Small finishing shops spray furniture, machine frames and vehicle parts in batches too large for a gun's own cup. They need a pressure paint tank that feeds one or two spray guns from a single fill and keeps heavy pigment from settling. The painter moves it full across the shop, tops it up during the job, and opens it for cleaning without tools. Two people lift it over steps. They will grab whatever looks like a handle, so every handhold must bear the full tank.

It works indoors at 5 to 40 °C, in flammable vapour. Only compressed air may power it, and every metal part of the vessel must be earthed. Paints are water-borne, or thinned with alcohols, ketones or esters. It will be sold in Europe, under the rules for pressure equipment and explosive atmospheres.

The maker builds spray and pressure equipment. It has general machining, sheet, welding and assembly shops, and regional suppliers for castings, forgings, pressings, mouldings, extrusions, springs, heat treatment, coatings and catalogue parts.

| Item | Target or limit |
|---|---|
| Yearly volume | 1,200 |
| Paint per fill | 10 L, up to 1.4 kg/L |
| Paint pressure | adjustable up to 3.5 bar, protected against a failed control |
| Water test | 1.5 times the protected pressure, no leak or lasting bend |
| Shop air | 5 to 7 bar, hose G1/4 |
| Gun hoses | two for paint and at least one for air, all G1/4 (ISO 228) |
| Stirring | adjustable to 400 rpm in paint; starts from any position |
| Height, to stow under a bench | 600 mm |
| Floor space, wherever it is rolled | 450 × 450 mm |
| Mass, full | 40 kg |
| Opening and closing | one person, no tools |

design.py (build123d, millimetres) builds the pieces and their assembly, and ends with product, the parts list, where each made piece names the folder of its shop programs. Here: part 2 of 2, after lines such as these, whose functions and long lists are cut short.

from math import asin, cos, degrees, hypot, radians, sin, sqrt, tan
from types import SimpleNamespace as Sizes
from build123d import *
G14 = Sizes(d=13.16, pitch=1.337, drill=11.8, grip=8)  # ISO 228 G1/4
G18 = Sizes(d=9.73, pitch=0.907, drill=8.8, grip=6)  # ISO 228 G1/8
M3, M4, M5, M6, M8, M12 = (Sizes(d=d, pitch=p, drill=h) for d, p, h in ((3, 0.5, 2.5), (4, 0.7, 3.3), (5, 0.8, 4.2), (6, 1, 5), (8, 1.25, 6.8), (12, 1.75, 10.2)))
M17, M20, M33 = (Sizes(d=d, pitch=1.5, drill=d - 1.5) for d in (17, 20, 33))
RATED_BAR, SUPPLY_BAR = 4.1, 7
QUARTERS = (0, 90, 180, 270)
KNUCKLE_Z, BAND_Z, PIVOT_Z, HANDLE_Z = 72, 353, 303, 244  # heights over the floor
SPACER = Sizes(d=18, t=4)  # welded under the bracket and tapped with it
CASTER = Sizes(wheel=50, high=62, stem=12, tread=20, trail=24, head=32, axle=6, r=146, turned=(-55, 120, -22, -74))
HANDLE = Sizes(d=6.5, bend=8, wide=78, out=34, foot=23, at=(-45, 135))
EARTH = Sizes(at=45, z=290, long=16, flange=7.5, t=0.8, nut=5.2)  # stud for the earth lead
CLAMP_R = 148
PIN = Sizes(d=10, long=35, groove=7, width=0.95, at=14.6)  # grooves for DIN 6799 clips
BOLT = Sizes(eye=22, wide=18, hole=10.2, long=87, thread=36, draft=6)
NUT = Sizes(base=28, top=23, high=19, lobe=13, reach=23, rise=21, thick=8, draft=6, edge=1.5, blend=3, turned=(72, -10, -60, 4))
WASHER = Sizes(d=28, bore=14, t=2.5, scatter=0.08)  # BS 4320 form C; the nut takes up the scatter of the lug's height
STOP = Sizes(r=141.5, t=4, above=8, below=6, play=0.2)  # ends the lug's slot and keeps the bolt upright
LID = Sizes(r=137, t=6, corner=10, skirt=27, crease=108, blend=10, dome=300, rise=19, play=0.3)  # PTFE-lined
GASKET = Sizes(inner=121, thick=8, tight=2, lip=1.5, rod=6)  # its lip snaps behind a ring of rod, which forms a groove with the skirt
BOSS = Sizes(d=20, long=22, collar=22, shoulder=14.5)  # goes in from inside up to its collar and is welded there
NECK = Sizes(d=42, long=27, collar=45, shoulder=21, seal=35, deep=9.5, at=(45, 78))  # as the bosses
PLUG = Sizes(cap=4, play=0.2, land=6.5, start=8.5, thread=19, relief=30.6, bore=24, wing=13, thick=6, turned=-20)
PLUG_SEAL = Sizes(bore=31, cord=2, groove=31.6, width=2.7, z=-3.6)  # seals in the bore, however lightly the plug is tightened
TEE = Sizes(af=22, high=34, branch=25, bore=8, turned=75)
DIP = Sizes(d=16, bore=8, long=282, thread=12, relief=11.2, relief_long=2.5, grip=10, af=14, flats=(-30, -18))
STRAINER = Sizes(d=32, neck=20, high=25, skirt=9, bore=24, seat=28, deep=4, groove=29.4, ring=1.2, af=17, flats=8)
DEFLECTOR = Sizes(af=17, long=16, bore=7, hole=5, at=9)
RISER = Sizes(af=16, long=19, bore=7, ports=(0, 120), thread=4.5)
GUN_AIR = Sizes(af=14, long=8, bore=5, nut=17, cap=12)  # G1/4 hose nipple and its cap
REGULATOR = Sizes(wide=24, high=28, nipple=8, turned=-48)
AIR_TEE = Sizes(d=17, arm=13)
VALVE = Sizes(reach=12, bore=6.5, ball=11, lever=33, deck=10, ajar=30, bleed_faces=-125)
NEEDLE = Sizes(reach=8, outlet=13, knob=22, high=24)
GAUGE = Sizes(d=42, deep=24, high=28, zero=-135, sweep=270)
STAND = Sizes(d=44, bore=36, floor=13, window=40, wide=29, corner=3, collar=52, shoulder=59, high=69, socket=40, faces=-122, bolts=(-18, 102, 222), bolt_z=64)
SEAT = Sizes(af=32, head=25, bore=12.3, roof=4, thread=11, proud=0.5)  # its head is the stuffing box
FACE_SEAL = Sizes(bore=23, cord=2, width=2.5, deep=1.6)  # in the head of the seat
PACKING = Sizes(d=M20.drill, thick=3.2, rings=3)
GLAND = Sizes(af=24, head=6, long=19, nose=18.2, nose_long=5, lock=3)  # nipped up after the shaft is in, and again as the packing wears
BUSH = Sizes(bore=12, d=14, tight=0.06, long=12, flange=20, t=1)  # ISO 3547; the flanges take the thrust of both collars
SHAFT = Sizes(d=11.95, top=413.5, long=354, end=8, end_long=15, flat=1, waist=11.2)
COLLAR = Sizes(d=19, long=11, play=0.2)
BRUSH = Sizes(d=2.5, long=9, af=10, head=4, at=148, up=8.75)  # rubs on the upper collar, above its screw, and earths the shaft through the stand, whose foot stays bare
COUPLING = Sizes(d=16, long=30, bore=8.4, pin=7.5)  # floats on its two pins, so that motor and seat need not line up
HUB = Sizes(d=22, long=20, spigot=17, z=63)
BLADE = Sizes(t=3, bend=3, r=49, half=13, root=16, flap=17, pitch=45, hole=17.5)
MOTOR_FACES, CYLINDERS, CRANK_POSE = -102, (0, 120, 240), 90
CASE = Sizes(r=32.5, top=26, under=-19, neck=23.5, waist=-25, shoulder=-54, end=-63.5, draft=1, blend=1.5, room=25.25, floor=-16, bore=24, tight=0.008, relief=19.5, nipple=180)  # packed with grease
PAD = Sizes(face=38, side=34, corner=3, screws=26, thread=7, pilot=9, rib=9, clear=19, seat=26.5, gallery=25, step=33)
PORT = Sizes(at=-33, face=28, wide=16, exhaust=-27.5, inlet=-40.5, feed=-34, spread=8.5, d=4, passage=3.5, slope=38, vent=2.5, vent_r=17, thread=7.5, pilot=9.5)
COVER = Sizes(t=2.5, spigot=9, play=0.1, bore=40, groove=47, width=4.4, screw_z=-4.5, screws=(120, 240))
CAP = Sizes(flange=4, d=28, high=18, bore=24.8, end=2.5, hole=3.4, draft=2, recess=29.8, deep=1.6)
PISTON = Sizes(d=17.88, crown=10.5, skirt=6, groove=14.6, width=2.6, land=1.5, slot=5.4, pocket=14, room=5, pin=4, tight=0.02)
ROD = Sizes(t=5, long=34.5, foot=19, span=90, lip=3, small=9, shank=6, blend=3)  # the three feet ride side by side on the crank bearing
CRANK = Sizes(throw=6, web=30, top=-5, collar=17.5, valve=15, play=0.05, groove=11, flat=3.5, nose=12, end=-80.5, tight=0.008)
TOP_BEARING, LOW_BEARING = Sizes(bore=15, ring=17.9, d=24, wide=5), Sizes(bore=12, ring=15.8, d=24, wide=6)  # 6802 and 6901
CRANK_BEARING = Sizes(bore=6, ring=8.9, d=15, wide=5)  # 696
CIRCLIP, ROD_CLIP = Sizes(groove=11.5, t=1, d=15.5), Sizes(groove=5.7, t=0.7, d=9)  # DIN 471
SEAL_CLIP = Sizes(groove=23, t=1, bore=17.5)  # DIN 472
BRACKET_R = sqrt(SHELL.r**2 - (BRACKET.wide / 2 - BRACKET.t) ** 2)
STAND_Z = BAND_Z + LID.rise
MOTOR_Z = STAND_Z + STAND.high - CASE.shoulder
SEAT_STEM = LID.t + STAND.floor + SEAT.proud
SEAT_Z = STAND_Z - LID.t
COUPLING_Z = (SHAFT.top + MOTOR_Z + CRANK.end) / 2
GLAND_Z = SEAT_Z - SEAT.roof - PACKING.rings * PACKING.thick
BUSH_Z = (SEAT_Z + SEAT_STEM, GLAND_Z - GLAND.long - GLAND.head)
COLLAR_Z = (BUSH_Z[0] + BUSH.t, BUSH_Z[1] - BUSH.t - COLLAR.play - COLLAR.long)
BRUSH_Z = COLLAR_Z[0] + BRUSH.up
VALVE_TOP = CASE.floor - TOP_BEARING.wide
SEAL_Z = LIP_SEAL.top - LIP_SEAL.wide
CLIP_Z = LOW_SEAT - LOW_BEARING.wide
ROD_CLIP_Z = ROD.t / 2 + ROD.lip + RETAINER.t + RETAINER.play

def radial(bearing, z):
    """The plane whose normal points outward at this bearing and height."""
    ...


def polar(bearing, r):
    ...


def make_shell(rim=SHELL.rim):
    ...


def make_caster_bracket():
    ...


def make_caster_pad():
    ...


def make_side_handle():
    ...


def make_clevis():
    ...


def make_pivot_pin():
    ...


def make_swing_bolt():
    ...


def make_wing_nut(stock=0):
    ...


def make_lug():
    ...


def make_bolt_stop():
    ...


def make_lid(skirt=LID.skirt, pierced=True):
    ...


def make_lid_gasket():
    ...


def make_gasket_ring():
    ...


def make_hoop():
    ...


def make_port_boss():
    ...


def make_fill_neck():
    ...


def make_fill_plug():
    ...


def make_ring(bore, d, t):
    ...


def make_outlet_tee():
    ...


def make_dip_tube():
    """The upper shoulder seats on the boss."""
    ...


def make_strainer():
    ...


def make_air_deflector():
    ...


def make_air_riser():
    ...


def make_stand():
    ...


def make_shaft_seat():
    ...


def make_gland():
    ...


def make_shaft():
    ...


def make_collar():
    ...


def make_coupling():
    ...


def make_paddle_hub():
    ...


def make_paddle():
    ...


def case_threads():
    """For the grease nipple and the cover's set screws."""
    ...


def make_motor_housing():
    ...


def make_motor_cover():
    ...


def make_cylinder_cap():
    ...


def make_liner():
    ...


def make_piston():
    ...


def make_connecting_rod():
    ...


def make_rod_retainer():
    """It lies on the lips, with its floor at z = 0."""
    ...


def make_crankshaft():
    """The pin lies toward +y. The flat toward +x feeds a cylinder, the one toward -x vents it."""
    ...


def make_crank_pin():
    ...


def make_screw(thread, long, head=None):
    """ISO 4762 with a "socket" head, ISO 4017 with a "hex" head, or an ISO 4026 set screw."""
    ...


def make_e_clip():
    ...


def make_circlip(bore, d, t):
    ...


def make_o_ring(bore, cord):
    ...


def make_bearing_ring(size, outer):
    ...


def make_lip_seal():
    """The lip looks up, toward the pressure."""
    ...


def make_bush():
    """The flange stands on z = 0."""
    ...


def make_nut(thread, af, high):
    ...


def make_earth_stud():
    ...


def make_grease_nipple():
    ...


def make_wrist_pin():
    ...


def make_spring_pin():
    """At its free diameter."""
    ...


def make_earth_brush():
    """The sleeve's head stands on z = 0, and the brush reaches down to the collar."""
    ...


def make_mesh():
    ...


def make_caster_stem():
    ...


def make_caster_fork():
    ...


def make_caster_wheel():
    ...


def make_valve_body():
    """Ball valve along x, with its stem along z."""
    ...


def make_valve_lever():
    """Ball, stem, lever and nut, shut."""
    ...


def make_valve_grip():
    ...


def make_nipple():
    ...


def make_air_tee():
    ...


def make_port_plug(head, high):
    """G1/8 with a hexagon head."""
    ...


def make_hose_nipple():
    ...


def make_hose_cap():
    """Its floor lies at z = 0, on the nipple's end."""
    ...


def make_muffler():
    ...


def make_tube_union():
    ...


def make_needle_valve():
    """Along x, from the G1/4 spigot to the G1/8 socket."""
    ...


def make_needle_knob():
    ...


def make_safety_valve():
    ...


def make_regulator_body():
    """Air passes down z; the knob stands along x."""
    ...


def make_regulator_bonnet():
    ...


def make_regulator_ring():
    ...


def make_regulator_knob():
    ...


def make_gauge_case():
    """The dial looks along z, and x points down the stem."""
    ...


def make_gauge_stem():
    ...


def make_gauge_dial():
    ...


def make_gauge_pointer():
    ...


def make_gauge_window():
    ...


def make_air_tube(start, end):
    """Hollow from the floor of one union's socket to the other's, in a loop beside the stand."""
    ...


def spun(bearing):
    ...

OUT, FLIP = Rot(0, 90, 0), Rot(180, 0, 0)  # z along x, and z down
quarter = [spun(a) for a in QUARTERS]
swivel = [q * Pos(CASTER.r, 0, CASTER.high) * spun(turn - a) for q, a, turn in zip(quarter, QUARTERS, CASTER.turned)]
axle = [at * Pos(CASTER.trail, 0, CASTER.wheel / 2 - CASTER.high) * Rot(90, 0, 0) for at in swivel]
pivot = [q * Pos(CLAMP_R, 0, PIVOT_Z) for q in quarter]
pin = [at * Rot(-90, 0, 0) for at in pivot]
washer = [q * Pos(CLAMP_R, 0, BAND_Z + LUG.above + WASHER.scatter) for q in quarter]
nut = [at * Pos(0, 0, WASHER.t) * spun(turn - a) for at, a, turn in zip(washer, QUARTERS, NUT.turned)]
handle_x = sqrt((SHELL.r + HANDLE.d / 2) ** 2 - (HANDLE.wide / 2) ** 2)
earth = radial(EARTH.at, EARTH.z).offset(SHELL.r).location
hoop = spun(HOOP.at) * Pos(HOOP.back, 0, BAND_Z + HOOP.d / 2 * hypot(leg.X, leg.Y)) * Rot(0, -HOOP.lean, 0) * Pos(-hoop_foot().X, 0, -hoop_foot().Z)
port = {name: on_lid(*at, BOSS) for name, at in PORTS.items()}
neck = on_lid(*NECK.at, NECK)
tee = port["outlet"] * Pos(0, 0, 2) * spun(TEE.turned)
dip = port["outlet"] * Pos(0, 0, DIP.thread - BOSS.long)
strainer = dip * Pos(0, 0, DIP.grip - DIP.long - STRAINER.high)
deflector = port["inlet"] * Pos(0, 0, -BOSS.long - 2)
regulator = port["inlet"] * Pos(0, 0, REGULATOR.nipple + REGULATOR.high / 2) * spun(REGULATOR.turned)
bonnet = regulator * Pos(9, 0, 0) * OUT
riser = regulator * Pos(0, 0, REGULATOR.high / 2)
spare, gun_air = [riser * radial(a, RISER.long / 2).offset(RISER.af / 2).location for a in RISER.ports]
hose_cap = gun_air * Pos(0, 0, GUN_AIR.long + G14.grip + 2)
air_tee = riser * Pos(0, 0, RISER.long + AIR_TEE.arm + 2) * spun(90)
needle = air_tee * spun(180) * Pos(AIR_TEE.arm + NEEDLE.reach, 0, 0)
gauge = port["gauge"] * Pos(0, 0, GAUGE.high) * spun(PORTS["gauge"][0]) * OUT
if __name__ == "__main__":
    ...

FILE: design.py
    valve = [air_tee * Pos(AIR_TEE.arm + VALVE.reach, 0, 0), *[tee * spun(a) * Pos(TEE.af / 2 + VALVE.reach, 0, TEE.branch) for a in (180, 0)],
             port["bleed"] * Pos(0, 0, VALVE.reach) * radial(VALVE.bleed_faces, 0).location]
    lever = [at * spun(a) for at, a in zip(valve, (0, 180, 0, VALVE.ajar))]

    stand = Pos(0, 0, STAND_Z) * spun(STAND.faces)
    brush = radial(BRUSH.at, BRUSH_Z).offset(STAND.d / 2).location
    motor = Pos(0, 0, MOTOR_Z) * spun(MOTOR_FACES)
    shaft = lambda z: Pos(0, 0, z) * spun(MOTOR_FACES)
    cylinder = [motor * radial(a, 0).location for a in CYLINDERS]
    cap = [at * Pos(0, 0, PAD.face) for at in cylinder]
    throw = [polar(CRANK_POSE - a, CRANK.throw) for a in CYLINDERS]
    link = [motor * spun(a) * Pos(x, y) * spun(-degrees(asin(y / ROD.long))) for a, (x, y) in zip(CYLINDERS, throw)]
    wrist = [x + sqrt(ROD.long**2 - y**2) for x, y in throw]
    piston = [at * Pos(0, 0, r) for at, r in zip(cylinder, wrist)]
    crank_pin = motor * Pos(*polar(CRANK_POSE, CRANK.throw))
    greaser, *cover_screw = [motor * on.location for _, on in case_threads()]
    motor_port = lambda z: motor * radial(PORT.at, z).offset(PORT.face).location
    union = [motor_port(PORT.inlet), needle * Pos(NEEDLE.outlet, 0, 0) * OUT]
    copies = lambda piece, places: [at * piece for at in places]

    assembly = Compound(children=[
        Pos(0, 0, KNUCKLE_Z) * make_shell(),  # Shell-1
        *copies(make_caster_bracket(), [q * Pos(BRACKET_R, 0, CASTER.high + SPACER.t) for q in quarter]),  # Caster bracket
        *copies(make_caster_pad(), [q * Pos(CASTER.r, 0, CASTER.high) for q in quarter]),  # Caster pad
        *copies(make_caster_stem(), swivel),  # Caster stem
        *copies(make_caster_fork(), swivel),  # Caster fork
        *copies(make_caster_wheel(), axle),  # Caster wheel
        *copies(make_side_handle(), [spun(a) * Pos(handle_x, 0, HANDLE_Z) for a in HANDLE.at]),  # Side handle
        earth * make_earth_stud(),  # Earth stud-1
        *copies(make_nut(M6, 10, EARTH.nut), [earth * Pos(0, 0, EARTH.t + k * EARTH.nut) for k in (0, 1)]),  # Earth nut
        *copies(make_clevis(), pivot),  # Clevis
        *copies(make_swing_bolt(), pivot),  # Swing bolt
        *copies(make_pivot_pin(), pin),  # Pivot pin
        *copies(make_e_clip(), [at * side * Pos(0, 0, PIN.at + 0.025) for at in pin for side in (Pos(), FLIP)]),  # Pin clip
        *copies(make_ring(WASHER.bore, WASHER.d, WASHER.t), washer),  # Clamp washer
        *copies(make_wing_nut(), nut),  # Wing nut
        Pos(0, 0, BAND_Z) * make_lid(),  # Lid-1
        Pos(0, 0, BAND_Z - LID.t) * make_lid_gasket(),  # Lid gasket-1
        Pos(0, 0, BAND_Z - LID.t - GASKET.rod / 2) * make_gasket_ring(),  # Gasket ring-1
        *copies(make_lug(), [q * Pos(0, 0, BAND_Z) for q in quarter]),  # Lug
        *copies(make_bolt_stop(), [radial(a, BAND_Z).offset(STOP.r - STOP.t).location for a in QUARTERS]),  # Bolt stop
        hoop * make_hoop(),  # Hoop-1
        *copies(make_port_boss(), port.values()),  # Port boss
        neck * make_fill_neck(),  # Fill neck-1
        neck * Pos(0, 0, PLUG_SEAL.z) * make_o_ring(PLUG_SEAL.bore, PLUG_SEAL.cord),  # Plug seal-1
        neck * spun(PLUG.turned) * make_fill_plug(),  # Fill plug-1
        tee * make_outlet_tee(),  # Outlet tee-1
        dip * make_dip_tube(),  # Dip tube-1
        strainer * make_strainer(),  # Strainer-1
        strainer * Pos(0, 0, STRAINER.deep - 0.8) * make_mesh(),  # Strainer mesh-1
        strainer * Pos(0, 0, STRAINER.deep - 2.05) * make_circlip(STRAINER.bore + 0.5, STRAINER.groove, STRAINER.ring),  # Mesh ring-1
        deflector * make_air_deflector(),  # Air deflector-1
        port["inlet"] * make_nipple(),  # Nipple-1
        regulator * make_regulator_body(),  # Regulator body-1
        bonnet * make_regulator_bonnet(),  # Regulator bonnet-1
        *copies(make_regulator_ring(), [bonnet * Pos(0, 0, z) for z in (3, 11.5)]),  # Regulator ring
        bonnet * Pos(0, 0, 24.1) * make_regulator_knob(),  # Regulator knob-1
        riser * make_air_riser(),  # Air riser-1
        spare * make_port_plug(10, 4),  # Gun air plug-1
        gun_air * make_hose_nipple(),  # Gun air nipple-1
        hose_cap * make_hose_cap(),  # Gun air cap-1
        air_tee * make_air_tee(),  # Air tee-1
        needle * make_needle_valve(),  # Needle valve-1
        needle * make_needle_knob(),  # Needle knob-1
        *copies(make_valve_body(), valve),  # Ball valve
        *copies(make_valve_lever(), lever),  # Valve lever
        *copies(make_valve_grip(), lever),  # Valve grip
        port["safety"] * make_safety_valve(),  # Safety valve-1
        gauge * make_gauge_stem(),  # Gauge stem-1
        gauge * make_gauge_case(),  # Gauge case-1
        gauge * make_gauge_dial(),  # Gauge dial-1
        gauge * spun(180 - GAUGE.zero) * make_gauge_pointer(),  # Gauge pointer-1
        gauge * make_gauge_window(),  # Gauge window-1
        *copies(make_tube_union(), union),  # Tube union
        Location() * make_air_tube(*union),  # Air tube-1
        stand * make_stand(),  # Stand-1
        *copies(make_screw(M5, 10, "hex"), [radial(a, STAND_Z + STAND.bolt_z).offset(STAND.socket / 2 + 9.95).location for a in STAND.bolts]),  # Stand bolt
        Pos(0, 0, SEAT_Z) * make_shaft_seat(),  # Shaft seat-1
        Pos(0, 0, SEAT_Z - FACE_SEAL.deep / 2) * make_o_ring(FACE_SEAL.bore, FACE_SEAL.cord),  # Seat seal-1
        *copies(make_ring(SHAFT.d, PACKING.d, PACKING.thick), [Pos(0, 0, GLAND_Z + k * PACKING.thick) for k in range(PACKING.rings)]),  # Shaft seal
        Pos(0, 0, GLAND_Z) * make_gland(),  # Gland-1
        Pos(0, 0, SEAT_Z - SEAT.head - GLAND.lock) * make_nut(M20, GLAND.af, GLAND.lock),  # Gland nut-1
        *copies(make_bush(), [Pos(0, 0, BUSH_Z[0]), Pos(0, 0, BUSH_Z[1]) * FLIP]),  # Shaft bush
        shaft(SHAFT.top) * make_shaft(),  # Shaft-1
        *copies(make_collar(), map(shaft, COLLAR_Z)),  # Collar
        brush * make_earth_brush(),  # Earth brush-1
        shaft(COUPLING_Z) * make_coupling(),  # Coupling-1
        *copies(make_spring_pin(), [shaft(COUPLING_Z + z) * OUT for z in (-COUPLING.pin, COUPLING.pin)]),  # Spring pin
        *copies(make_screw(M3, 4), [shaft(z + COLLAR.long / 2) * Pos(r + 4, 0, 0) * OUT for z, r in zip(COLLAR_Z, (SHAFT.waist / 2, BUSH.bore / 2 - SHAFT.flat))]),  # Set screw
        shaft(HUB.z) * make_paddle_hub(),  # Paddle hub-1
        shaft(HUB.z - BLADE.t) * spun(90) * make_paddle(),  # Paddle-1
        shaft(HUB.z + HUB.long / 2) * Pos(BUSH.bore / 2 - SHAFT.flat + 6, 0, 0) * OUT * make_screw(M5, 6),  # Paddle screw-1
        motor * make_motor_housing(),  # Motor housing-1
        motor * Pos(0, 0, CASE.top) * make_motor_cover(),  # Motor cover-1
        *copies(make_screw(M4, 8), [at * Pos(0, 0, COVER.groove / 2 + 8) for at in cover_screw]),  # Cover screw
        greaser * Pos(0, 0, CASE.r) * make_grease_nipple(),  # Grease nipple-1
        motor * make_crankshaft(),  # Crankshaft-1
        crank_pin * Pos(0, 0, CRANK.top) * make_crank_pin(),  # Crank pin-1
        crank_pin * Pos(0, 0, -CRANK_BEARING.wide / 2) * make_bearing_ring(CRANK_BEARING, False),  # Crank bearing inner-1
        crank_pin * Pos(0, 0, -CRANK_BEARING.wide / 2) * make_bearing_ring(CRANK_BEARING, True),  # Crank bearing outer-1
        crank_pin * Pos(0, 0, ROD.t / 2 + ROD.lip) * make_rod_retainer(),  # Rod retainer-1
        crank_pin * Pos(0, 0, ROD_CLIP_Z + 0.05) * make_circlip(ROD_CLIP.groove, ROD_CLIP.d, ROD_CLIP.t),  # Rod clip-1
        motor * Pos(0, 0, VALVE_TOP) * make_bearing_ring(TOP_BEARING, False),  # Top bearing inner-1
        motor * Pos(0, 0, VALVE_TOP) * make_bearing_ring(TOP_BEARING, True),  # Top bearing outer-1

        motor * Pos(0, 0, SEAL_Z) * make_lip_seal(),  # Crank seal-1
        motor * Pos(0, 0, SEAL_Z - SEAL_CLIP.t - 0.05) * make_circlip(SEAL_CLIP.bore, SEAL_CLIP.groove, SEAL_CLIP.t),  # Seal clip-1
        motor * Pos(0, 0, CLIP_Z) * make_bearing_ring(LOW_BEARING, False),  # Low bearing inner-1
        motor * Pos(0, 0, CLIP_Z) * make_bearing_ring(LOW_BEARING, True),  # Low bearing outer-1
        motor * Pos(0, 0, CLIP_Z - CIRCLIP.t - 0.05) * make_circlip(CIRCLIP.groove, CIRCLIP.d, CIRCLIP.t),  # Circlip-1
        *copies(make_connecting_rod(), link),  # Connecting rod
        *copies(make_piston(), piston),  # Piston
        *copies(make_wrist_pin(), [at * Pos(-8, 0, 0) * OUT for at in piston]),  # Wrist pin

        *copies(make_o_ring(14, 2), [at * Pos(0, 0, PISTON.crown - PISTON.land - PISTON.width / 2) for at in piston]),  # Piston seal
        *copies(make_liner(), [at * Pos(0, 0, PAD.seat) for at in cylinder]),  # Liner
        *copies(make_o_ring(26, 2), [at * Pos(0, 0, CAP.deep / 2) for at in cap]),  # Cap seal
        *copies(make_cylinder_cap(), cap),  # Cylinder cap
        *copies(make_screw(M3, 10, "socket"), [at * Pos(0, 0, CAP.flange) * hole for at in cap for hole in GridLocations(PAD.screws, PAD.screws, 2, 2)]),  # Cap screw
        motor_port(PORT.exhaust) * make_muffler(),  # Muffler-1
    ])

    GREY, ZINC, YELLOW, STEEL, RUBBER = "#b9bcc6 paint", "zinc steel", "#c9b26a metal", "stainless steel", "black rubber"
    UP, DOWN, FOUR, THREE = (0, 0, 1), (0, 0, -1), (1, 2, 3, 4), (1, 2, 3)
    point = lambda at, x=0, y=0, z=0: [round(v, 4) for v in (at * Pos(x, y, z)).position]
    way = lambda at, x=0, y=0, z=1: [round(v, 6) for v in (at * Pos(x, y, z)).position - at.position]
    each = lambda name, count: [f"{name}-{k + 1}" for k in range(count)]
    put = lambda copies, along, travel, **how: {"put": copies.split(", ") if isinstance(copies, str) else copies, "from": along, "travel": travel, **how}
    first = lambda copy: {"put": [copy]}

    def thread(size, male, start, end, on=Plane.XY):
        return {"male": male, "d": size.d, "pitch": size.pitch, "from": point(on.location, z=start), "to": point(on.location, z=end)}

    def made(material, finish, *threads):
        return {"material": material, "finish": finish, "threads": list(threads)}

    def bought(name, finish, material, *threads, **more):
        return {"bought": name, "finish": finish, "material": material, "threads": list(threads), **more}

    def hinge(name, on, moves, at, **more):
        return {"name": name, "type": "hinge", "on": on, "moves": moves, "at": point(at), "axis": way(at), **more}

    CASTOR, COCK, THROTTLE = "swivel castor 50 mm, 62 high, stem M8 x 12, 30 kg", "mini ball valve G1/4, PTFE seats, 10 bar", "needle valve G1/4 to G1/8, 10 bar"
    REDUCER, DIAL = "relieving air pressure regulator, ports G1/4, panel thread M17x1.5, 0 to 4 bar", "pressure gauge 40 mm, G1/4, 0 to 6 bar"
    pieces = {
        **{name: made("structural steel S355", GREY) | {"inside": "dark grey paint"} for name in ("Shell", "Lid")},
        **{name: made("structural steel S355", GREY) for name in ("Lug", "Bolt stop", "Hoop", "Side handle")},
        "Caster bracket": made("mild steel S235", GREY), "Caster pad": made("mild steel S235", GREY), "Gasket ring": made("mild steel S235", "dark grey paint"),
        "Clevis": made("mild steel S235", GREY), "Pivot pin": made("alloy steel 42CrMo4", YELLOW),
        "Swing bolt": made("steel C45", ZINC, thread(M12, True, BOLT.long, BOLT.long - BOLT.thread)),
        "Wing nut": made("mild steel S235", GREY, thread(M12, False, 0, NUT.high)),
        "Port boss": made("mild steel S235", GREY, thread(G14, False, 0, -BOSS.long)),
        "Fill neck": made("mild steel S235", GREY, thread(M33, False, -NECK.deep, -NECK.long)),
        "Fill plug": made("aluminium 6061-T6", GREY, thread(M33, True, -PLUG.start, -PLUG.thread)),
        "Lid gasket": made("rubber EPDM", RUBBER),  # bears water, alcohols, ketones and esters
        "Outlet tee": made("brass C360", "#cfc5a0 metal", thread(G14, True, 0, -10)),
        "Dip tube": made("stainless steel 304", STEEL, thread(G14, True, 0, DIP.relief_long - DIP.thread), thread(G14, True, -DIP.long, DIP.thread - DIP.long)),
        "Strainer": made("stainless steel 303", STEEL, thread(G14, False, STRAINER.high, STRAINER.high - 10)),
        "Air deflector": made("brass C360", "brass", thread(G14, True, 0, 10)),
        "Air riser": made("brass C360", "brass"),
        "Stand": made("aluminium 6061-T6", GREY, thread(M20, False, 0, STAND.floor)),
        "Shaft seat": made("brass C360", "brass", thread(M20, True, 4, SEAT_STEM), thread(M20, False, -SEAT.head, SEAT.thread - SEAT.head)),
        "Gland": made("brass C360", "brass", thread(M20, True, -GLAND.nose_long, M20.pitch - GLAND.long)),
        "Shaft": made("stainless steel 303", STEEL), "Collar": made("brass C360", "#b8ac84 metal"),
        "Coupling": made("free-cutting steel 11SMnPb30", "blackened steel"),
        "Paddle hub": made("stainless steel 304", STEEL), "Paddle": made("stainless steel 304", STEEL),
        "Motor housing": made("aluminium A356", GREY), "Motor cover": made("aluminium 6061-T6", GREY),
        "Cylinder cap": made("aluminium A380", GREY),
        "Liner": made("brass C360", "brass"), "Rod retainer": made("free-cutting steel 11SMnPb30", "steel"),
        "Crankshaft": made("alloy steel 42CrMo4", "steel"), "Crank pin": made("alloy steel 42CrMo4", "steel"),
        "Connecting rod": made("phosphor bronze", "bronze"), "Piston": made("aluminium 6061-T6", "#6f6d66 metal"),
    }
    for name, piece in pieces.items():
        piece["folder"] = name.lower().replace(" ", "_")
    pieces |= {
        "Caster stem": bought(CASTOR, ZINC, "steel", thread(M8, True, 0, CASTER.stem)), "Caster fork": bought(CASTOR, YELLOW, "steel"), "Caster wheel": bought(CASTOR, "black plastic", "PA6"),
        "Earth stud": bought("weld stud ISO 13918 M6 x 16", STEEL, "stainless steel 304", thread(M6, True, EARTH.t, EARTH.t + EARTH.long)), "Earth nut": {"bought": "ISO4032 M6", "finish": "brass", "material": "brass"},
        "Pin clip": {"bought": "DIN6799 7", "finish": YELLOW}, "Clamp washer": bought("washer BS 4320 form C, 14 x 28 x 2.5", ZINC, "steel"),
        "Strainer mesh": bought("wire mesh disc 28 mm, 60 mesh", STEEL, "stainless steel 304", flexible=True),
        "Mesh ring": bought("circlip DIN 472 28 x 1.2", STEEL, "stainless spring steel 301", flexible=True),
        "Nipple": bought("hexagon nipple G1/4", "brass", "brass", thread(G14, True, 2, -G14.grip), thread(G14, True, REGULATOR.nipple - 2, REGULATOR.nipple + G14.grip)),
        "Regulator body": bought(REDUCER, "#9da1a4 metal", "aluminium", *[thread(G14, False, k * REGULATOR.high / 2, k * (REGULATOR.high / 2 - G14.grip - 1)) for k in (1, -1)]),
        "Regulator bonnet": bought(REDUCER, YELLOW, "zinc", thread(M17, True, 11.5, 24), thread(M17, True, 3, 9.5)),
        "Regulator ring": bought(REDUCER, "black plastic", "acetal (POM)", thread(M17, False, 0, 6.5)), "Regulator knob": bought(REDUCER, "black plastic", "acetal (POM)"),
        "Gun air plug": bought("hexagon plug G1/8", "brass", "brass", thread(G18, True, 0, -RISER.thread)),
        "Gun air nipple": bought("hose nipple G1/8 to G1/4", "brass", "brass", thread(G18, True, 0, -RISER.thread), thread(G14, True, GUN_AIR.long, GUN_AIR.long + G14.grip + 2)),
        "Gun air cap": bought("blanking cap G1/4 with seal", "brass", "brass", thread(G14, False, -G14.grip, 0)),
        "Air tee": bought("female tee G1/4", "brass", "brass", thread(G14, False, -AIR_TEE.arm, AIR_TEE.arm, Plane.YZ), thread(G14, False, -AIR_TEE.arm - 2, -G14.d / 2)),
        "Needle valve": bought(THROTTLE, "brass", "brass", thread(G14, True, 2 - NEEDLE.reach, -NEEDLE.reach - G14.grip, Plane.YZ), thread(G18, False, NEEDLE.outlet, NEEDLE.outlet - G18.grip - 1, Plane.YZ), thread(M6, False, 15, 3)),
        "Needle knob": bought(THROTTLE, "brass", "brass", thread(M6, True, 3, NEEDLE.high - 6)),
        "Ball valve": bought(COCK, "#d6c48e metal", "brass", thread(G14, True, 2 - VALVE.reach, -VALVE.reach - G14.grip, Plane.YZ)),
        "Valve lever": bought(COCK, ZINC, "steel"), "Valve grip": bought(COCK, "#d0201c plastic", "PVC"),
        "Safety valve": bought("safety valve G1/4 with pull knob, set to 4.1 bar", "brass", "brass", thread(G14, True, 2, -G14.grip)),
        "Gauge stem": bought(DIAL, "brass", "brass", thread(G14, True, GAUGE.high - 2, GAUGE.high + G14.grip, Plane.YZ)), "Gauge case": bought(DIAL, "black plastic", "ABS"),
        "Gauge dial": bought(DIAL, "white paint", "aluminium"), "Gauge pointer": bought(DIAL, "black paint", "aluminium"), "Gauge window": bought(DIAL, "clear", "acrylic"),
        "Tube union": bought("compression fitting G1/8 for 5 mm tube", "brass", "brass", thread(G18, True, 0, -G18.grip)),
        "Air tube": bought("polyamide tube 5 x 3, 20 bar", "clear", "PA12", flexible=True),
        "Muffler": bought("flush sintered muffler G1/8", "nickel", "sintered bronze", thread(G18, True, 0, -G18.grip)),
        "Stand bolt": {"bought": "ISO4017 M5x10", "finish": YELLOW}, "Set screw": {"bought": "ISO4026 M3x4", "material": "stainless steel 304"},
        "Paddle screw": {"bought": "ISO4026 M5x6", "material": "stainless steel 304"}, "Cap screw": {"bought": "ISO4762 M3x10", "finish": GREY},
        "Cover screw": {"bought": "ISO4026 M4x8"}, "Grease nipple": bought("grease nipple DIN 71412 A M6", ZINC, "steel", thread(M6, True, 0, -5.5)),
        "Seat seal": {"bought": "ORING 23x2", "material": "rubber EPDM"}, "Plug seal": {"bought": "ORING 31x2", "material": "rubber EPDM"},
        "Shaft seal": bought("ring of braided PTFE gland packing, 3.2 mm square", "white plastic", "PTFE"),
        "Gland nut": bought("thin lock nut M20 x 1.5", "brass", "brass", thread(M20, False, 0, GLAND.lock)),
        "Earth brush": bought("earthing brush, copper-graphite, sprung with 2 N in a brass sleeve M6 x 9", "brass", "brass", thread(M6, True, 0, -BRUSH.long)),
        "Shaft bush": bought("flanged dry bearing ISO 3547, 12 x 14 x 12, PTFE-lined", "#55524c metal", "bronze"),
        "Crank seal": bought("pressure shaft seal 12 x 22 x 6, 10 bar", RUBBER, "rubber NBR"),
        "Piston seal": {"bought": "ORING 14x2", "material": "rubber NBR"}, "Cap seal": {"bought": "ORING 26x2", "material": "rubber NBR"},
        "Spring pin": bought("spring pin ISO 8752 3 x 14", "blackened steel", "spring steel", flexible=True),
        "Top bearing inner": {"bought": "BEARING 6802"}, "Top bearing outer": {"bought": "BEARING 6802"},
        "Low bearing inner": {"bought": "BEARING 6901"}, "Low bearing outer": {"bought": "BEARING 6901"},
        "Crank bearing inner": {"bought": "BEARING 696"}, "Crank bearing outer": {"bought": "BEARING 696"},
        "Rod clip": bought("circlip DIN 471 6 x 0.7", "blackened steel", "spring steel", flexible=True), "Seal clip": bought("circlip DIN 472 22 x 1", "blackened steel", "spring steel", flexible=True),
        "Circlip": bought("circlip DIN 471 12 x 1", "blackened steel", "spring steel", flexible=True), "Wrist pin": {"bought": "ISO2338 4x16"},
    }

    valves = ("air valve", "paint valve 1", "paint valve 2", "bleed valve")
    slack = [3 * 360 + (a + 90 - turn) % 180 for a, turn in zip(QUARTERS, NUT.turned)]  # three turns, and on until the wings lie along the shell
    bodies = {
        "tank": ["Shell-1"],
        "lid": ["Lid-1", "Lid gasket-1", "Gasket ring-1", *each("Lug", 4), *each("Bolt stop", 4), "Hoop-1", *each("Port boss", 5), "Fill neck-1", "Outlet tee-1", "Dip tube-1", "Strainer-1", "Strainer mesh-1", "Mesh ring-1",
                "Air deflector-1", "Nipple-1", "Regulator body-1", "Regulator bonnet-1", *each("Regulator ring", 2), "Air riser-1", "Gun air plug-1", "Gun air nipple-1", "Air tee-1", "Needle valve-1",
                *each("Ball valve", 4), "Safety valve-1", "Gauge stem-1", "Gauge case-1", "Gauge dial-1", "Gauge window-1", *each("Tube union", 2), "Air tube-1",
                "Stand-1", *each("Stand bolt", 3), "Shaft seat-1", "Seat seal-1", *each("Shaft seal", PACKING.rings), "Gland-1", "Gland nut-1", *each("Shaft bush", 2), "Earth brush-1",
                "Motor housing-1", "Motor cover-1", *each("Cover screw", 2), "Grease nipple-1", "Crank seal-1", "Seal clip-1",
                "Top bearing outer-1", "Low bearing outer-1", *each("Liner", 3), *each("Cap seal", 3), *each("Cylinder cap", 3), *each("Cap screw", 12), "Muffler-1"],
        "agitator": ["Crankshaft-1", "Crank pin-1", "Crank bearing inner-1", "Rod retainer-1", "Rod clip-1", "Top bearing inner-1", "Low bearing inner-1", "Circlip-1", "Coupling-1", "Shaft-1", *each("Collar", 2), *each("Set screw", 2), *each("Spring pin", 2), "Paddle hub-1", "Paddle-1", "Paddle screw-1"],  # the coupling floats between the two shafts
        "race": ["Crank bearing outer-1"], "plug": ["Fill plug-1", "Plug seal-1"], "cap": ["Gun air cap-1"], "knob": ["Regulator knob-1"], "needle": ["Needle knob-1"], "pointer": ["Gauge pointer-1"],
        **{f"lever {k}": [f"Valve lever-{k}", f"Valve grip-{k}"] for k in FOUR},
        **{f"rod {k}": [f"Connecting rod-{k}"] for k in THREE}, **{f"piston {k}": [f"Piston-{k}", f"Wrist pin-{k}", f"Piston seal-{k}"] for k in THREE},
        **{f"bolt {k}": [f"Swing bolt-{k}"] for k in FOUR}, **{f"nut {k}": [f"Wing nut-{k}", f"Clamp washer-{k}"] for k in FOUR},  # each washer lies loose under its nut
        **{f"fork {k}": [f"Caster fork-{k}"] for k in FOUR}, **{f"wheel {k}": [f"Caster wheel-{k}"] for k in FOUR},
    }
    nuts_slack, bolts_down = {f"nut {k}": slack[k - 1] for k in FOUR}, {f"swing {k}": 180 for k in FOUR}
    upright = round(degrees((STOP.r + M12.d / 2 - CLAMP_R) / (BAND_Z + STOP.above - PIVOT_Z)), 2)
    joints = [
        *[hinge(f"swivel {k}", "tank", f"fork {k}", swivel[k - 1] * Pos(0, 0, -9)) for k in FOUR],
        *[hinge(f"wheel {k}", f"fork {k}", f"wheel {k}", axle[k - 1]) for k in FOUR],
        *[hinge(f"swing {k}", "tank", f"bolt {k}", pin[k - 1], range=[upright, 186], after={f"nut {k}": slack[k - 1]}, holds_by="hand") for k in FOUR],
        *[hinge(f"nut {k}", f"bolt {k}", f"nut {k}", nut[k - 1], type="screw", pitch=M12.pitch, range=[0, 13 * 360], comes_out=True) for k in FOUR],
        hinge("lift", "tank", "lid", Pos(0, 0, BAND_Z), type="slide", range=[0, 310], after=nuts_slack | bolts_down, comes_out=True, holds_by="hand"),
        hinge("stir", "lid", "agitator", motor * Pos(0, 0, PORT.feed)),
        hinge("crank bearing", "agitator", "race", crank_pin), *[hinge(f"big end {k}", "race", f"rod {k}", link[k - 1]) for k in THREE],
        *[hinge(f"stroke {k}", "lid", f"piston {k}", piston[k - 1], type="slide") for k in THREE],
        *[hinge(name, "lid", f"lever {k}", valve[k - 1], range=[0 - VALVE.ajar * (k == 4), 90 - VALVE.ajar * (k == 4)], holds_by=[f"Ball valve-{k}", f"Valve lever-{k}"]) for k, name in zip(FOUR, valves)],
        hinge("pressure", "lid", "knob", bonnet * Pos(0, 0, 30), range=[-10 * 360, 0], holds_by=["Regulator bonnet-1", "Regulator knob-1"]),
        hinge("speed", "lid", "needle", needle * Pos(0, 0, 10), type="screw", pitch=M6.pitch, range=[0, 5 * 360]),
        hinge("reading", "lid", "pointer", gauge * Pos(0, 0, 10.6), range=[-GAUGE.sweep, 0], holds_by="load"),
        hinge("fill", "lid", "plug", neck, type="screw", pitch=M33.pitch, range=[0, 13 * 360], comes_out=True),
        hinge("gun air", "lid", "cap", hose_cap, type="screw", pitch=G14.pitch, range=[0, 7 * 360], comes_out=True),
    ]
    # Anaerobic compound seals the pipe threads, and locks them, the seat, the castor stems and the small screws; no join names it
    joins = [  # MIG fillets, pressure-tight round bosses and neck inside the lid, with a TIG run that shuts the gap on top; TIG on the paddle; the beads are left off
        *[[copy, "Shell-1", "weld"] for copy in (*each("Caster bracket", 4), *each("Clevis", 4), *each("Side handle", 2), "Earth stud-1")], *[[f"Caster pad-{k}", f"Caster bracket-{k}", "weld"] for k in FOUR],
        *[[copy, "Lid-1", "weld"] for copy in (*each("Lug", 4), *each("Port boss", 5), "Fill neck-1", "Hoop-1", "Gasket ring-1")], *[[f"Bolt stop-{k}", f"Lug-{k}", "weld"] for k in FOUR], ["Paddle-1", "Paddle hub-1", "weld"],
        *[[copy, "Motor housing-1", "press"] for copy in (*each("Liner", 3), "Crank seal-1", "Top bearing outer-1", "Low bearing outer-1")],
        *[[copy, "Crankshaft-1", "press"] for copy in ("Crank pin-1", "Top bearing inner-1", "Low bearing inner-1")], ["Crank bearing inner-1", "Crank pin-1", "press"],
        ["Shaft bush-1", "Shaft seat-1", "press"], ["Shaft bush-2", "Gland-1", "press"],
        *[[f"Wrist pin-{k}", f"Piston-{k}", "press"] for k in THREE], *[[copy, "Coupling-1", "press"] for copy in each("Spring pin", 2)],
        ["Lid gasket-1", "Gasket ring-1", "snap"], ["Strainer mesh-1", "Strainer-1", "press"],  # the mesh is sprung in by hand
        *[["Air tube-1", copy, "crimp"] for copy in each("Tube union", 2)],  # the ferrules of the compression fittings bite the tube
    ]

    outward = [way(q, 1, 0, 0) for q in quarter]
    screw_way = way(motor, 1, 0, 0)
    ball_valve = lambda k: put(f"Ball valve-{k}, Valve lever-{k}, Valve grip-{k}", way(valve[k - 1], 1, 0, 0), 15)
    motor_steps = [
        first("Motor housing-1"),
        {"group": "crank", "steps": [first("Crankshaft-1"), put("Crank pin-1", UP, 10), put("Crank bearing inner-1, Crank bearing outer-1", UP, 15), put("Top bearing inner-1, Top bearing outer-1", DOWN, 70)]},
        put("@crank", UP, 110), put("Crank seal-1", DOWN, 40), put("Seal clip-1", DOWN, 30),  # the housing is warmed, so that the bearings drop in; the seal goes on over a thimble
        put("Low bearing inner-1, Low bearing outer-1", DOWN, 30), put("Circlip-1", DOWN, 25),
        *[step for k, at, r, (_, side) in zip(THREE, cylinder, wrist, throw) for step in (
            {"group": f"piston {k}", "steps": [first(f"Piston-{k}"), put(f"Piston seal-{k}", way(at), 10), put(f"Connecting rod-{k}", way(at, z=-1), 15), put(f"Wrist pin-{k}", UP, 20)]},
            {"put": [f"@piston {k}"], "path": [way(at, z=PAD.face + PISTON.skirt + 1 - r), way(at, y=0.8 * side, z=0), way(at, z=40)]}, put(f"Liner-{k}", way(at), 30),
            put(f"Cap seal-{k}", way(at), 20), put(f"Cylinder cap-{k}", way(at), 20), put(each("Cap screw", 12)[4 * k - 4:4 * k], way(at), 15))],
        put("Rod retainer-1", UP, 30), put("Rod clip-1", UP, 25), put("Motor cover-1", UP, 12), *[put(f"Cover screw-{k + 1}", way(at), 12) for k, at in enumerate(cover_screw)],
        put("Grease nipple-1", way(greaser), 10), put("Tube union-1", way(union[0]), 10), put("Muffler-1", way(union[0]), 10),
    ]
    lid_steps = [
        first("Lid-1"), put(each("Port boss", 5) + ["Fill neck-1"], DOWN, 40), put("Gasket ring-1", DOWN, 30),
        *[step for k in FOUR for step in ({"group": f"lug {k}", "steps": [first(f"Lug-{k}"), put(f"Bolt stop-{k}", UP, 30)]}, put(f"@lug {k}", UP, 30))],
        put("Hoop-1", UP, 30), put("Lid gasket-1", DOWN, 30), put("Stand-1", UP, 20),
        {"group": "seat", "steps": [first("Shaft seat-1"), put("Seat seal-1", UP, 25), *[put(ring, DOWN, 30) for ring in each("Shaft seal", PACKING.rings)[::-1]],
                                    {"group": "gland", "steps": [first("Gland-1"), put("Shaft bush-2", DOWN, 15), put("Gland nut-1", UP, 20)]}, put("@gland", DOWN, 20)]},
        put("@seat", DOWN, 30), put("Shaft bush-1", UP, 70),
        put("Collar-1", UP, 60), put("Coupling-1", UP, 45),
        {"group": "shaft", "steps": [first("Shaft-1"), put("Collar-2", UP, 110),
                                     {"group": "paddle", "steps": [first("Paddle hub-1"), put("Paddle-1", DOWN, 20)]}, put("@paddle", DOWN, 30), put("Paddle screw-1", screw_way, 10)]},
        put("@shaft", DOWN, 110), {"group": "motor", "steps": motor_steps}, put("@motor", UP, 40),
        *[put(f"Stand bolt-{k}", way(spun(a), 1, 0, 0), 12) for k, a in zip(THREE, STAND.bolts)], put(each("Spring pin", 2), screw_way, 25), put("Set screw-1", screw_way, 20),
        {"put": ["Set screw-2"], "path": [way(motor, 20, 0, 0), (0, 0, -40)]},
        put("Earth brush-1", way(brush), 15),  # without compound, so that its thread carries the charge
        put("Air deflector-1", DOWN, 15), put("Dip tube-1", DOWN, 15), put("Strainer-1", DOWN, 15), put("Strainer mesh-1", DOWN, 10), put("Mesh ring-1", DOWN, 10),
        put("Outlet tee-1", UP, 15), ball_valve(2), ball_valve(3), put("Nipple-1", UP, 15),
        put("Regulator body-1, Regulator bonnet-1, Regulator ring-1, Regulator ring-2, Regulator knob-1", UP, 15),  # before its neighbours: its knob sweeps over their ports
        ball_valve(4), put("Safety valve-1", UP, 15), put("Gauge stem-1, Gauge case-1, Gauge dial-1, Gauge pointer-1, Gauge window-1", UP, 15),
        put("Air riser-1", UP, 15), put("Gun air plug-1", way(spare), 10), put("Gun air nipple-1", way(gun_air), 10), put("Gun air cap-1", way(gun_air), 10), put("Air tee-1", UP, 15), ball_valve(1),
        put("Needle valve-1, Needle knob-1", way(union[1]), 15), put("Tube union-2", way(union[1]), 10), {"put": ["Air tube-1"], "in_place": "threaded"},  # the tube is bent into both fittings
        {"group": "plug", "steps": [first("Fill plug-1"), put("Plug seal-1", DOWN, 22)]}, put("@plug", UP, 22),
    ]

    order = [
        first("Shell-1"), *[put(f"Caster bracket-{k}, Clevis-{k}", outward[k - 1], 20) for k in FOUR], put(each("Caster pad", 4), DOWN, 10),
        *[put(f"Side handle-{k + 1}", way(spun(a), 1, 0, 0), 20) for k, a in enumerate(HANDLE.at)], *[put(copy, way(earth), 20) for copy in ("Earth stud-1", *each("Earth nut", 2))],
        *[step for k in FOUR for step in (
            put(f"Caster stem-{k}, Caster fork-{k}, Caster wheel-{k}", DOWN, 15), put(f"Swing bolt-{k}", outward[k - 1], 35),
            put(f"Pivot pin-{k}", way(pin[k - 1]), 35), put(f"Pin clip-{2 * k - 1}, Pin clip-{2 * k}", way(pin[k - 1], -1, 0, 0), 10))],
        {"group": "lid", "steps": lid_steps}, put("@lid", UP, 340),
        *[{"put": [f"{name}-{k}"], "path": [(0, 0, 30), way(quarter[k - 1], 90, 0, 0)]} for k in FOUR for name in ("Clamp washer", "Wing nut")],
    ]

    mouth = lambda k: point(valve[k - 1], VALVE.reach + G14.grip / 2)
    flow = lambda of, bar, bore, start, end, opened, shut: {"of": of, "bar": bar, "bore": bore, "in": start, "out": end, "open": opened, "shut": shut}
    cylinder_head = point(cap[0], z=CAP.high - 2 * CAP.end)

    product = {
        "name": "Pressure paint tank, 10 L, with air agitator", "yearly": 1200,
        "pieces": pieces, "bodies": bodies, "joins": joins, "joints": joints, "order": order,
        "stops": [{"joint": f"swing {k}", "at": upright, "between": [f"Swing bolt-{k}", f"Bolt stop-{k}"]} for k in FOUR],
        "loops": [{"between": [f"rod {k}", f"piston {k}"], "at": point(link[k - 1], ROD.long), "axis": UP} for k in THREE],
        "show": [
            {"move": {"bleed valve": -VALVE.ajar, "air valve": 90}, "seconds": 0.6},
            {"move": {"pressure": -5 * 360, "reading": -100, "speed": 720}, "seconds": 0.8},
            {"move": {"stir": 1080, "paint valve 1": 90}, "seconds": 1.6, "steady": True},
            {"move": {"air valve": 0, "paint valve 1": 0, "bleed valve": 90 - VALVE.ajar, "reading": 0, **nuts_slack}, "seconds": 1},
            {"move": bolts_down, "seconds": 0.7},
            {"move": {"lift": 310}, "seconds": 1.3},
        ],
        "carries": [{"on": ["Shell-1"], "newtons": 140}],  # 10 L of heavy paint
        "spec": {
            "grams": 18000, "size": [None, None, 540], "mates": [[copy, "G1/4"] for copy in (*each("Ball valve", 3), "Gun air nipple-1")],
            "work": [{"drive": "stir", "by": "fluid", "out": "stroke 1", "travel": 2 * CRANK.throw}],  # the pistons drive the crank, not the reverse
            "loads": [*[{"in": copy, "bar": RATED_BAR} for copy in ("Shell-1", "Lid-1")], {"in": "Cylinder cap-1", "bar": SUPPLY_BAR},
                      {"joint": "stir", "newton_metres": 1}, *[{"on": copy, "newtons": 320, "way": UP} for copy in ("Hoop-1", "Side handle-1")]],  # the weight of a full tank
            "flows": [
                flow("air", SUPPLY_BAR, 4, mouth(1), point(deflector, z=-DEFLECTOR.at), {"air valve": 90}, {"air valve": 0}),
                flow("air", SUPPLY_BAR, 4, mouth(1), point(hose_cap, z=-G14.grip / 2), {"air valve": 90}, {"air valve": 0}),
                flow("air", RATED_BAR, 4, point(port["bleed"], z=2 - BOSS.long), mouth(4), {"bleed valve": 90 - VALVE.ajar}, {"bleed valve": -VALVE.ajar}),
                *[flow("paint", RATED_BAR, 6, point(strainer, z=STRAINER.deep + 2), mouth(k), {valves[k - 1]: 90}, {valves[k - 1]: 0}) for k in (2, 3)],
                flow("air", SUPPLY_BAR, 2, mouth(1), cylinder_head, {"air valve": 90, "speed": 1800}, {"air valve": 90, "speed": 0}),
                flow("air", SUPPLY_BAR, 2, cylinder_head, point(motor_port(PORT.exhaust), z=-G18.grip / 2), {"stir": 180}, {"stir": 0}),
            ],
        },
    }
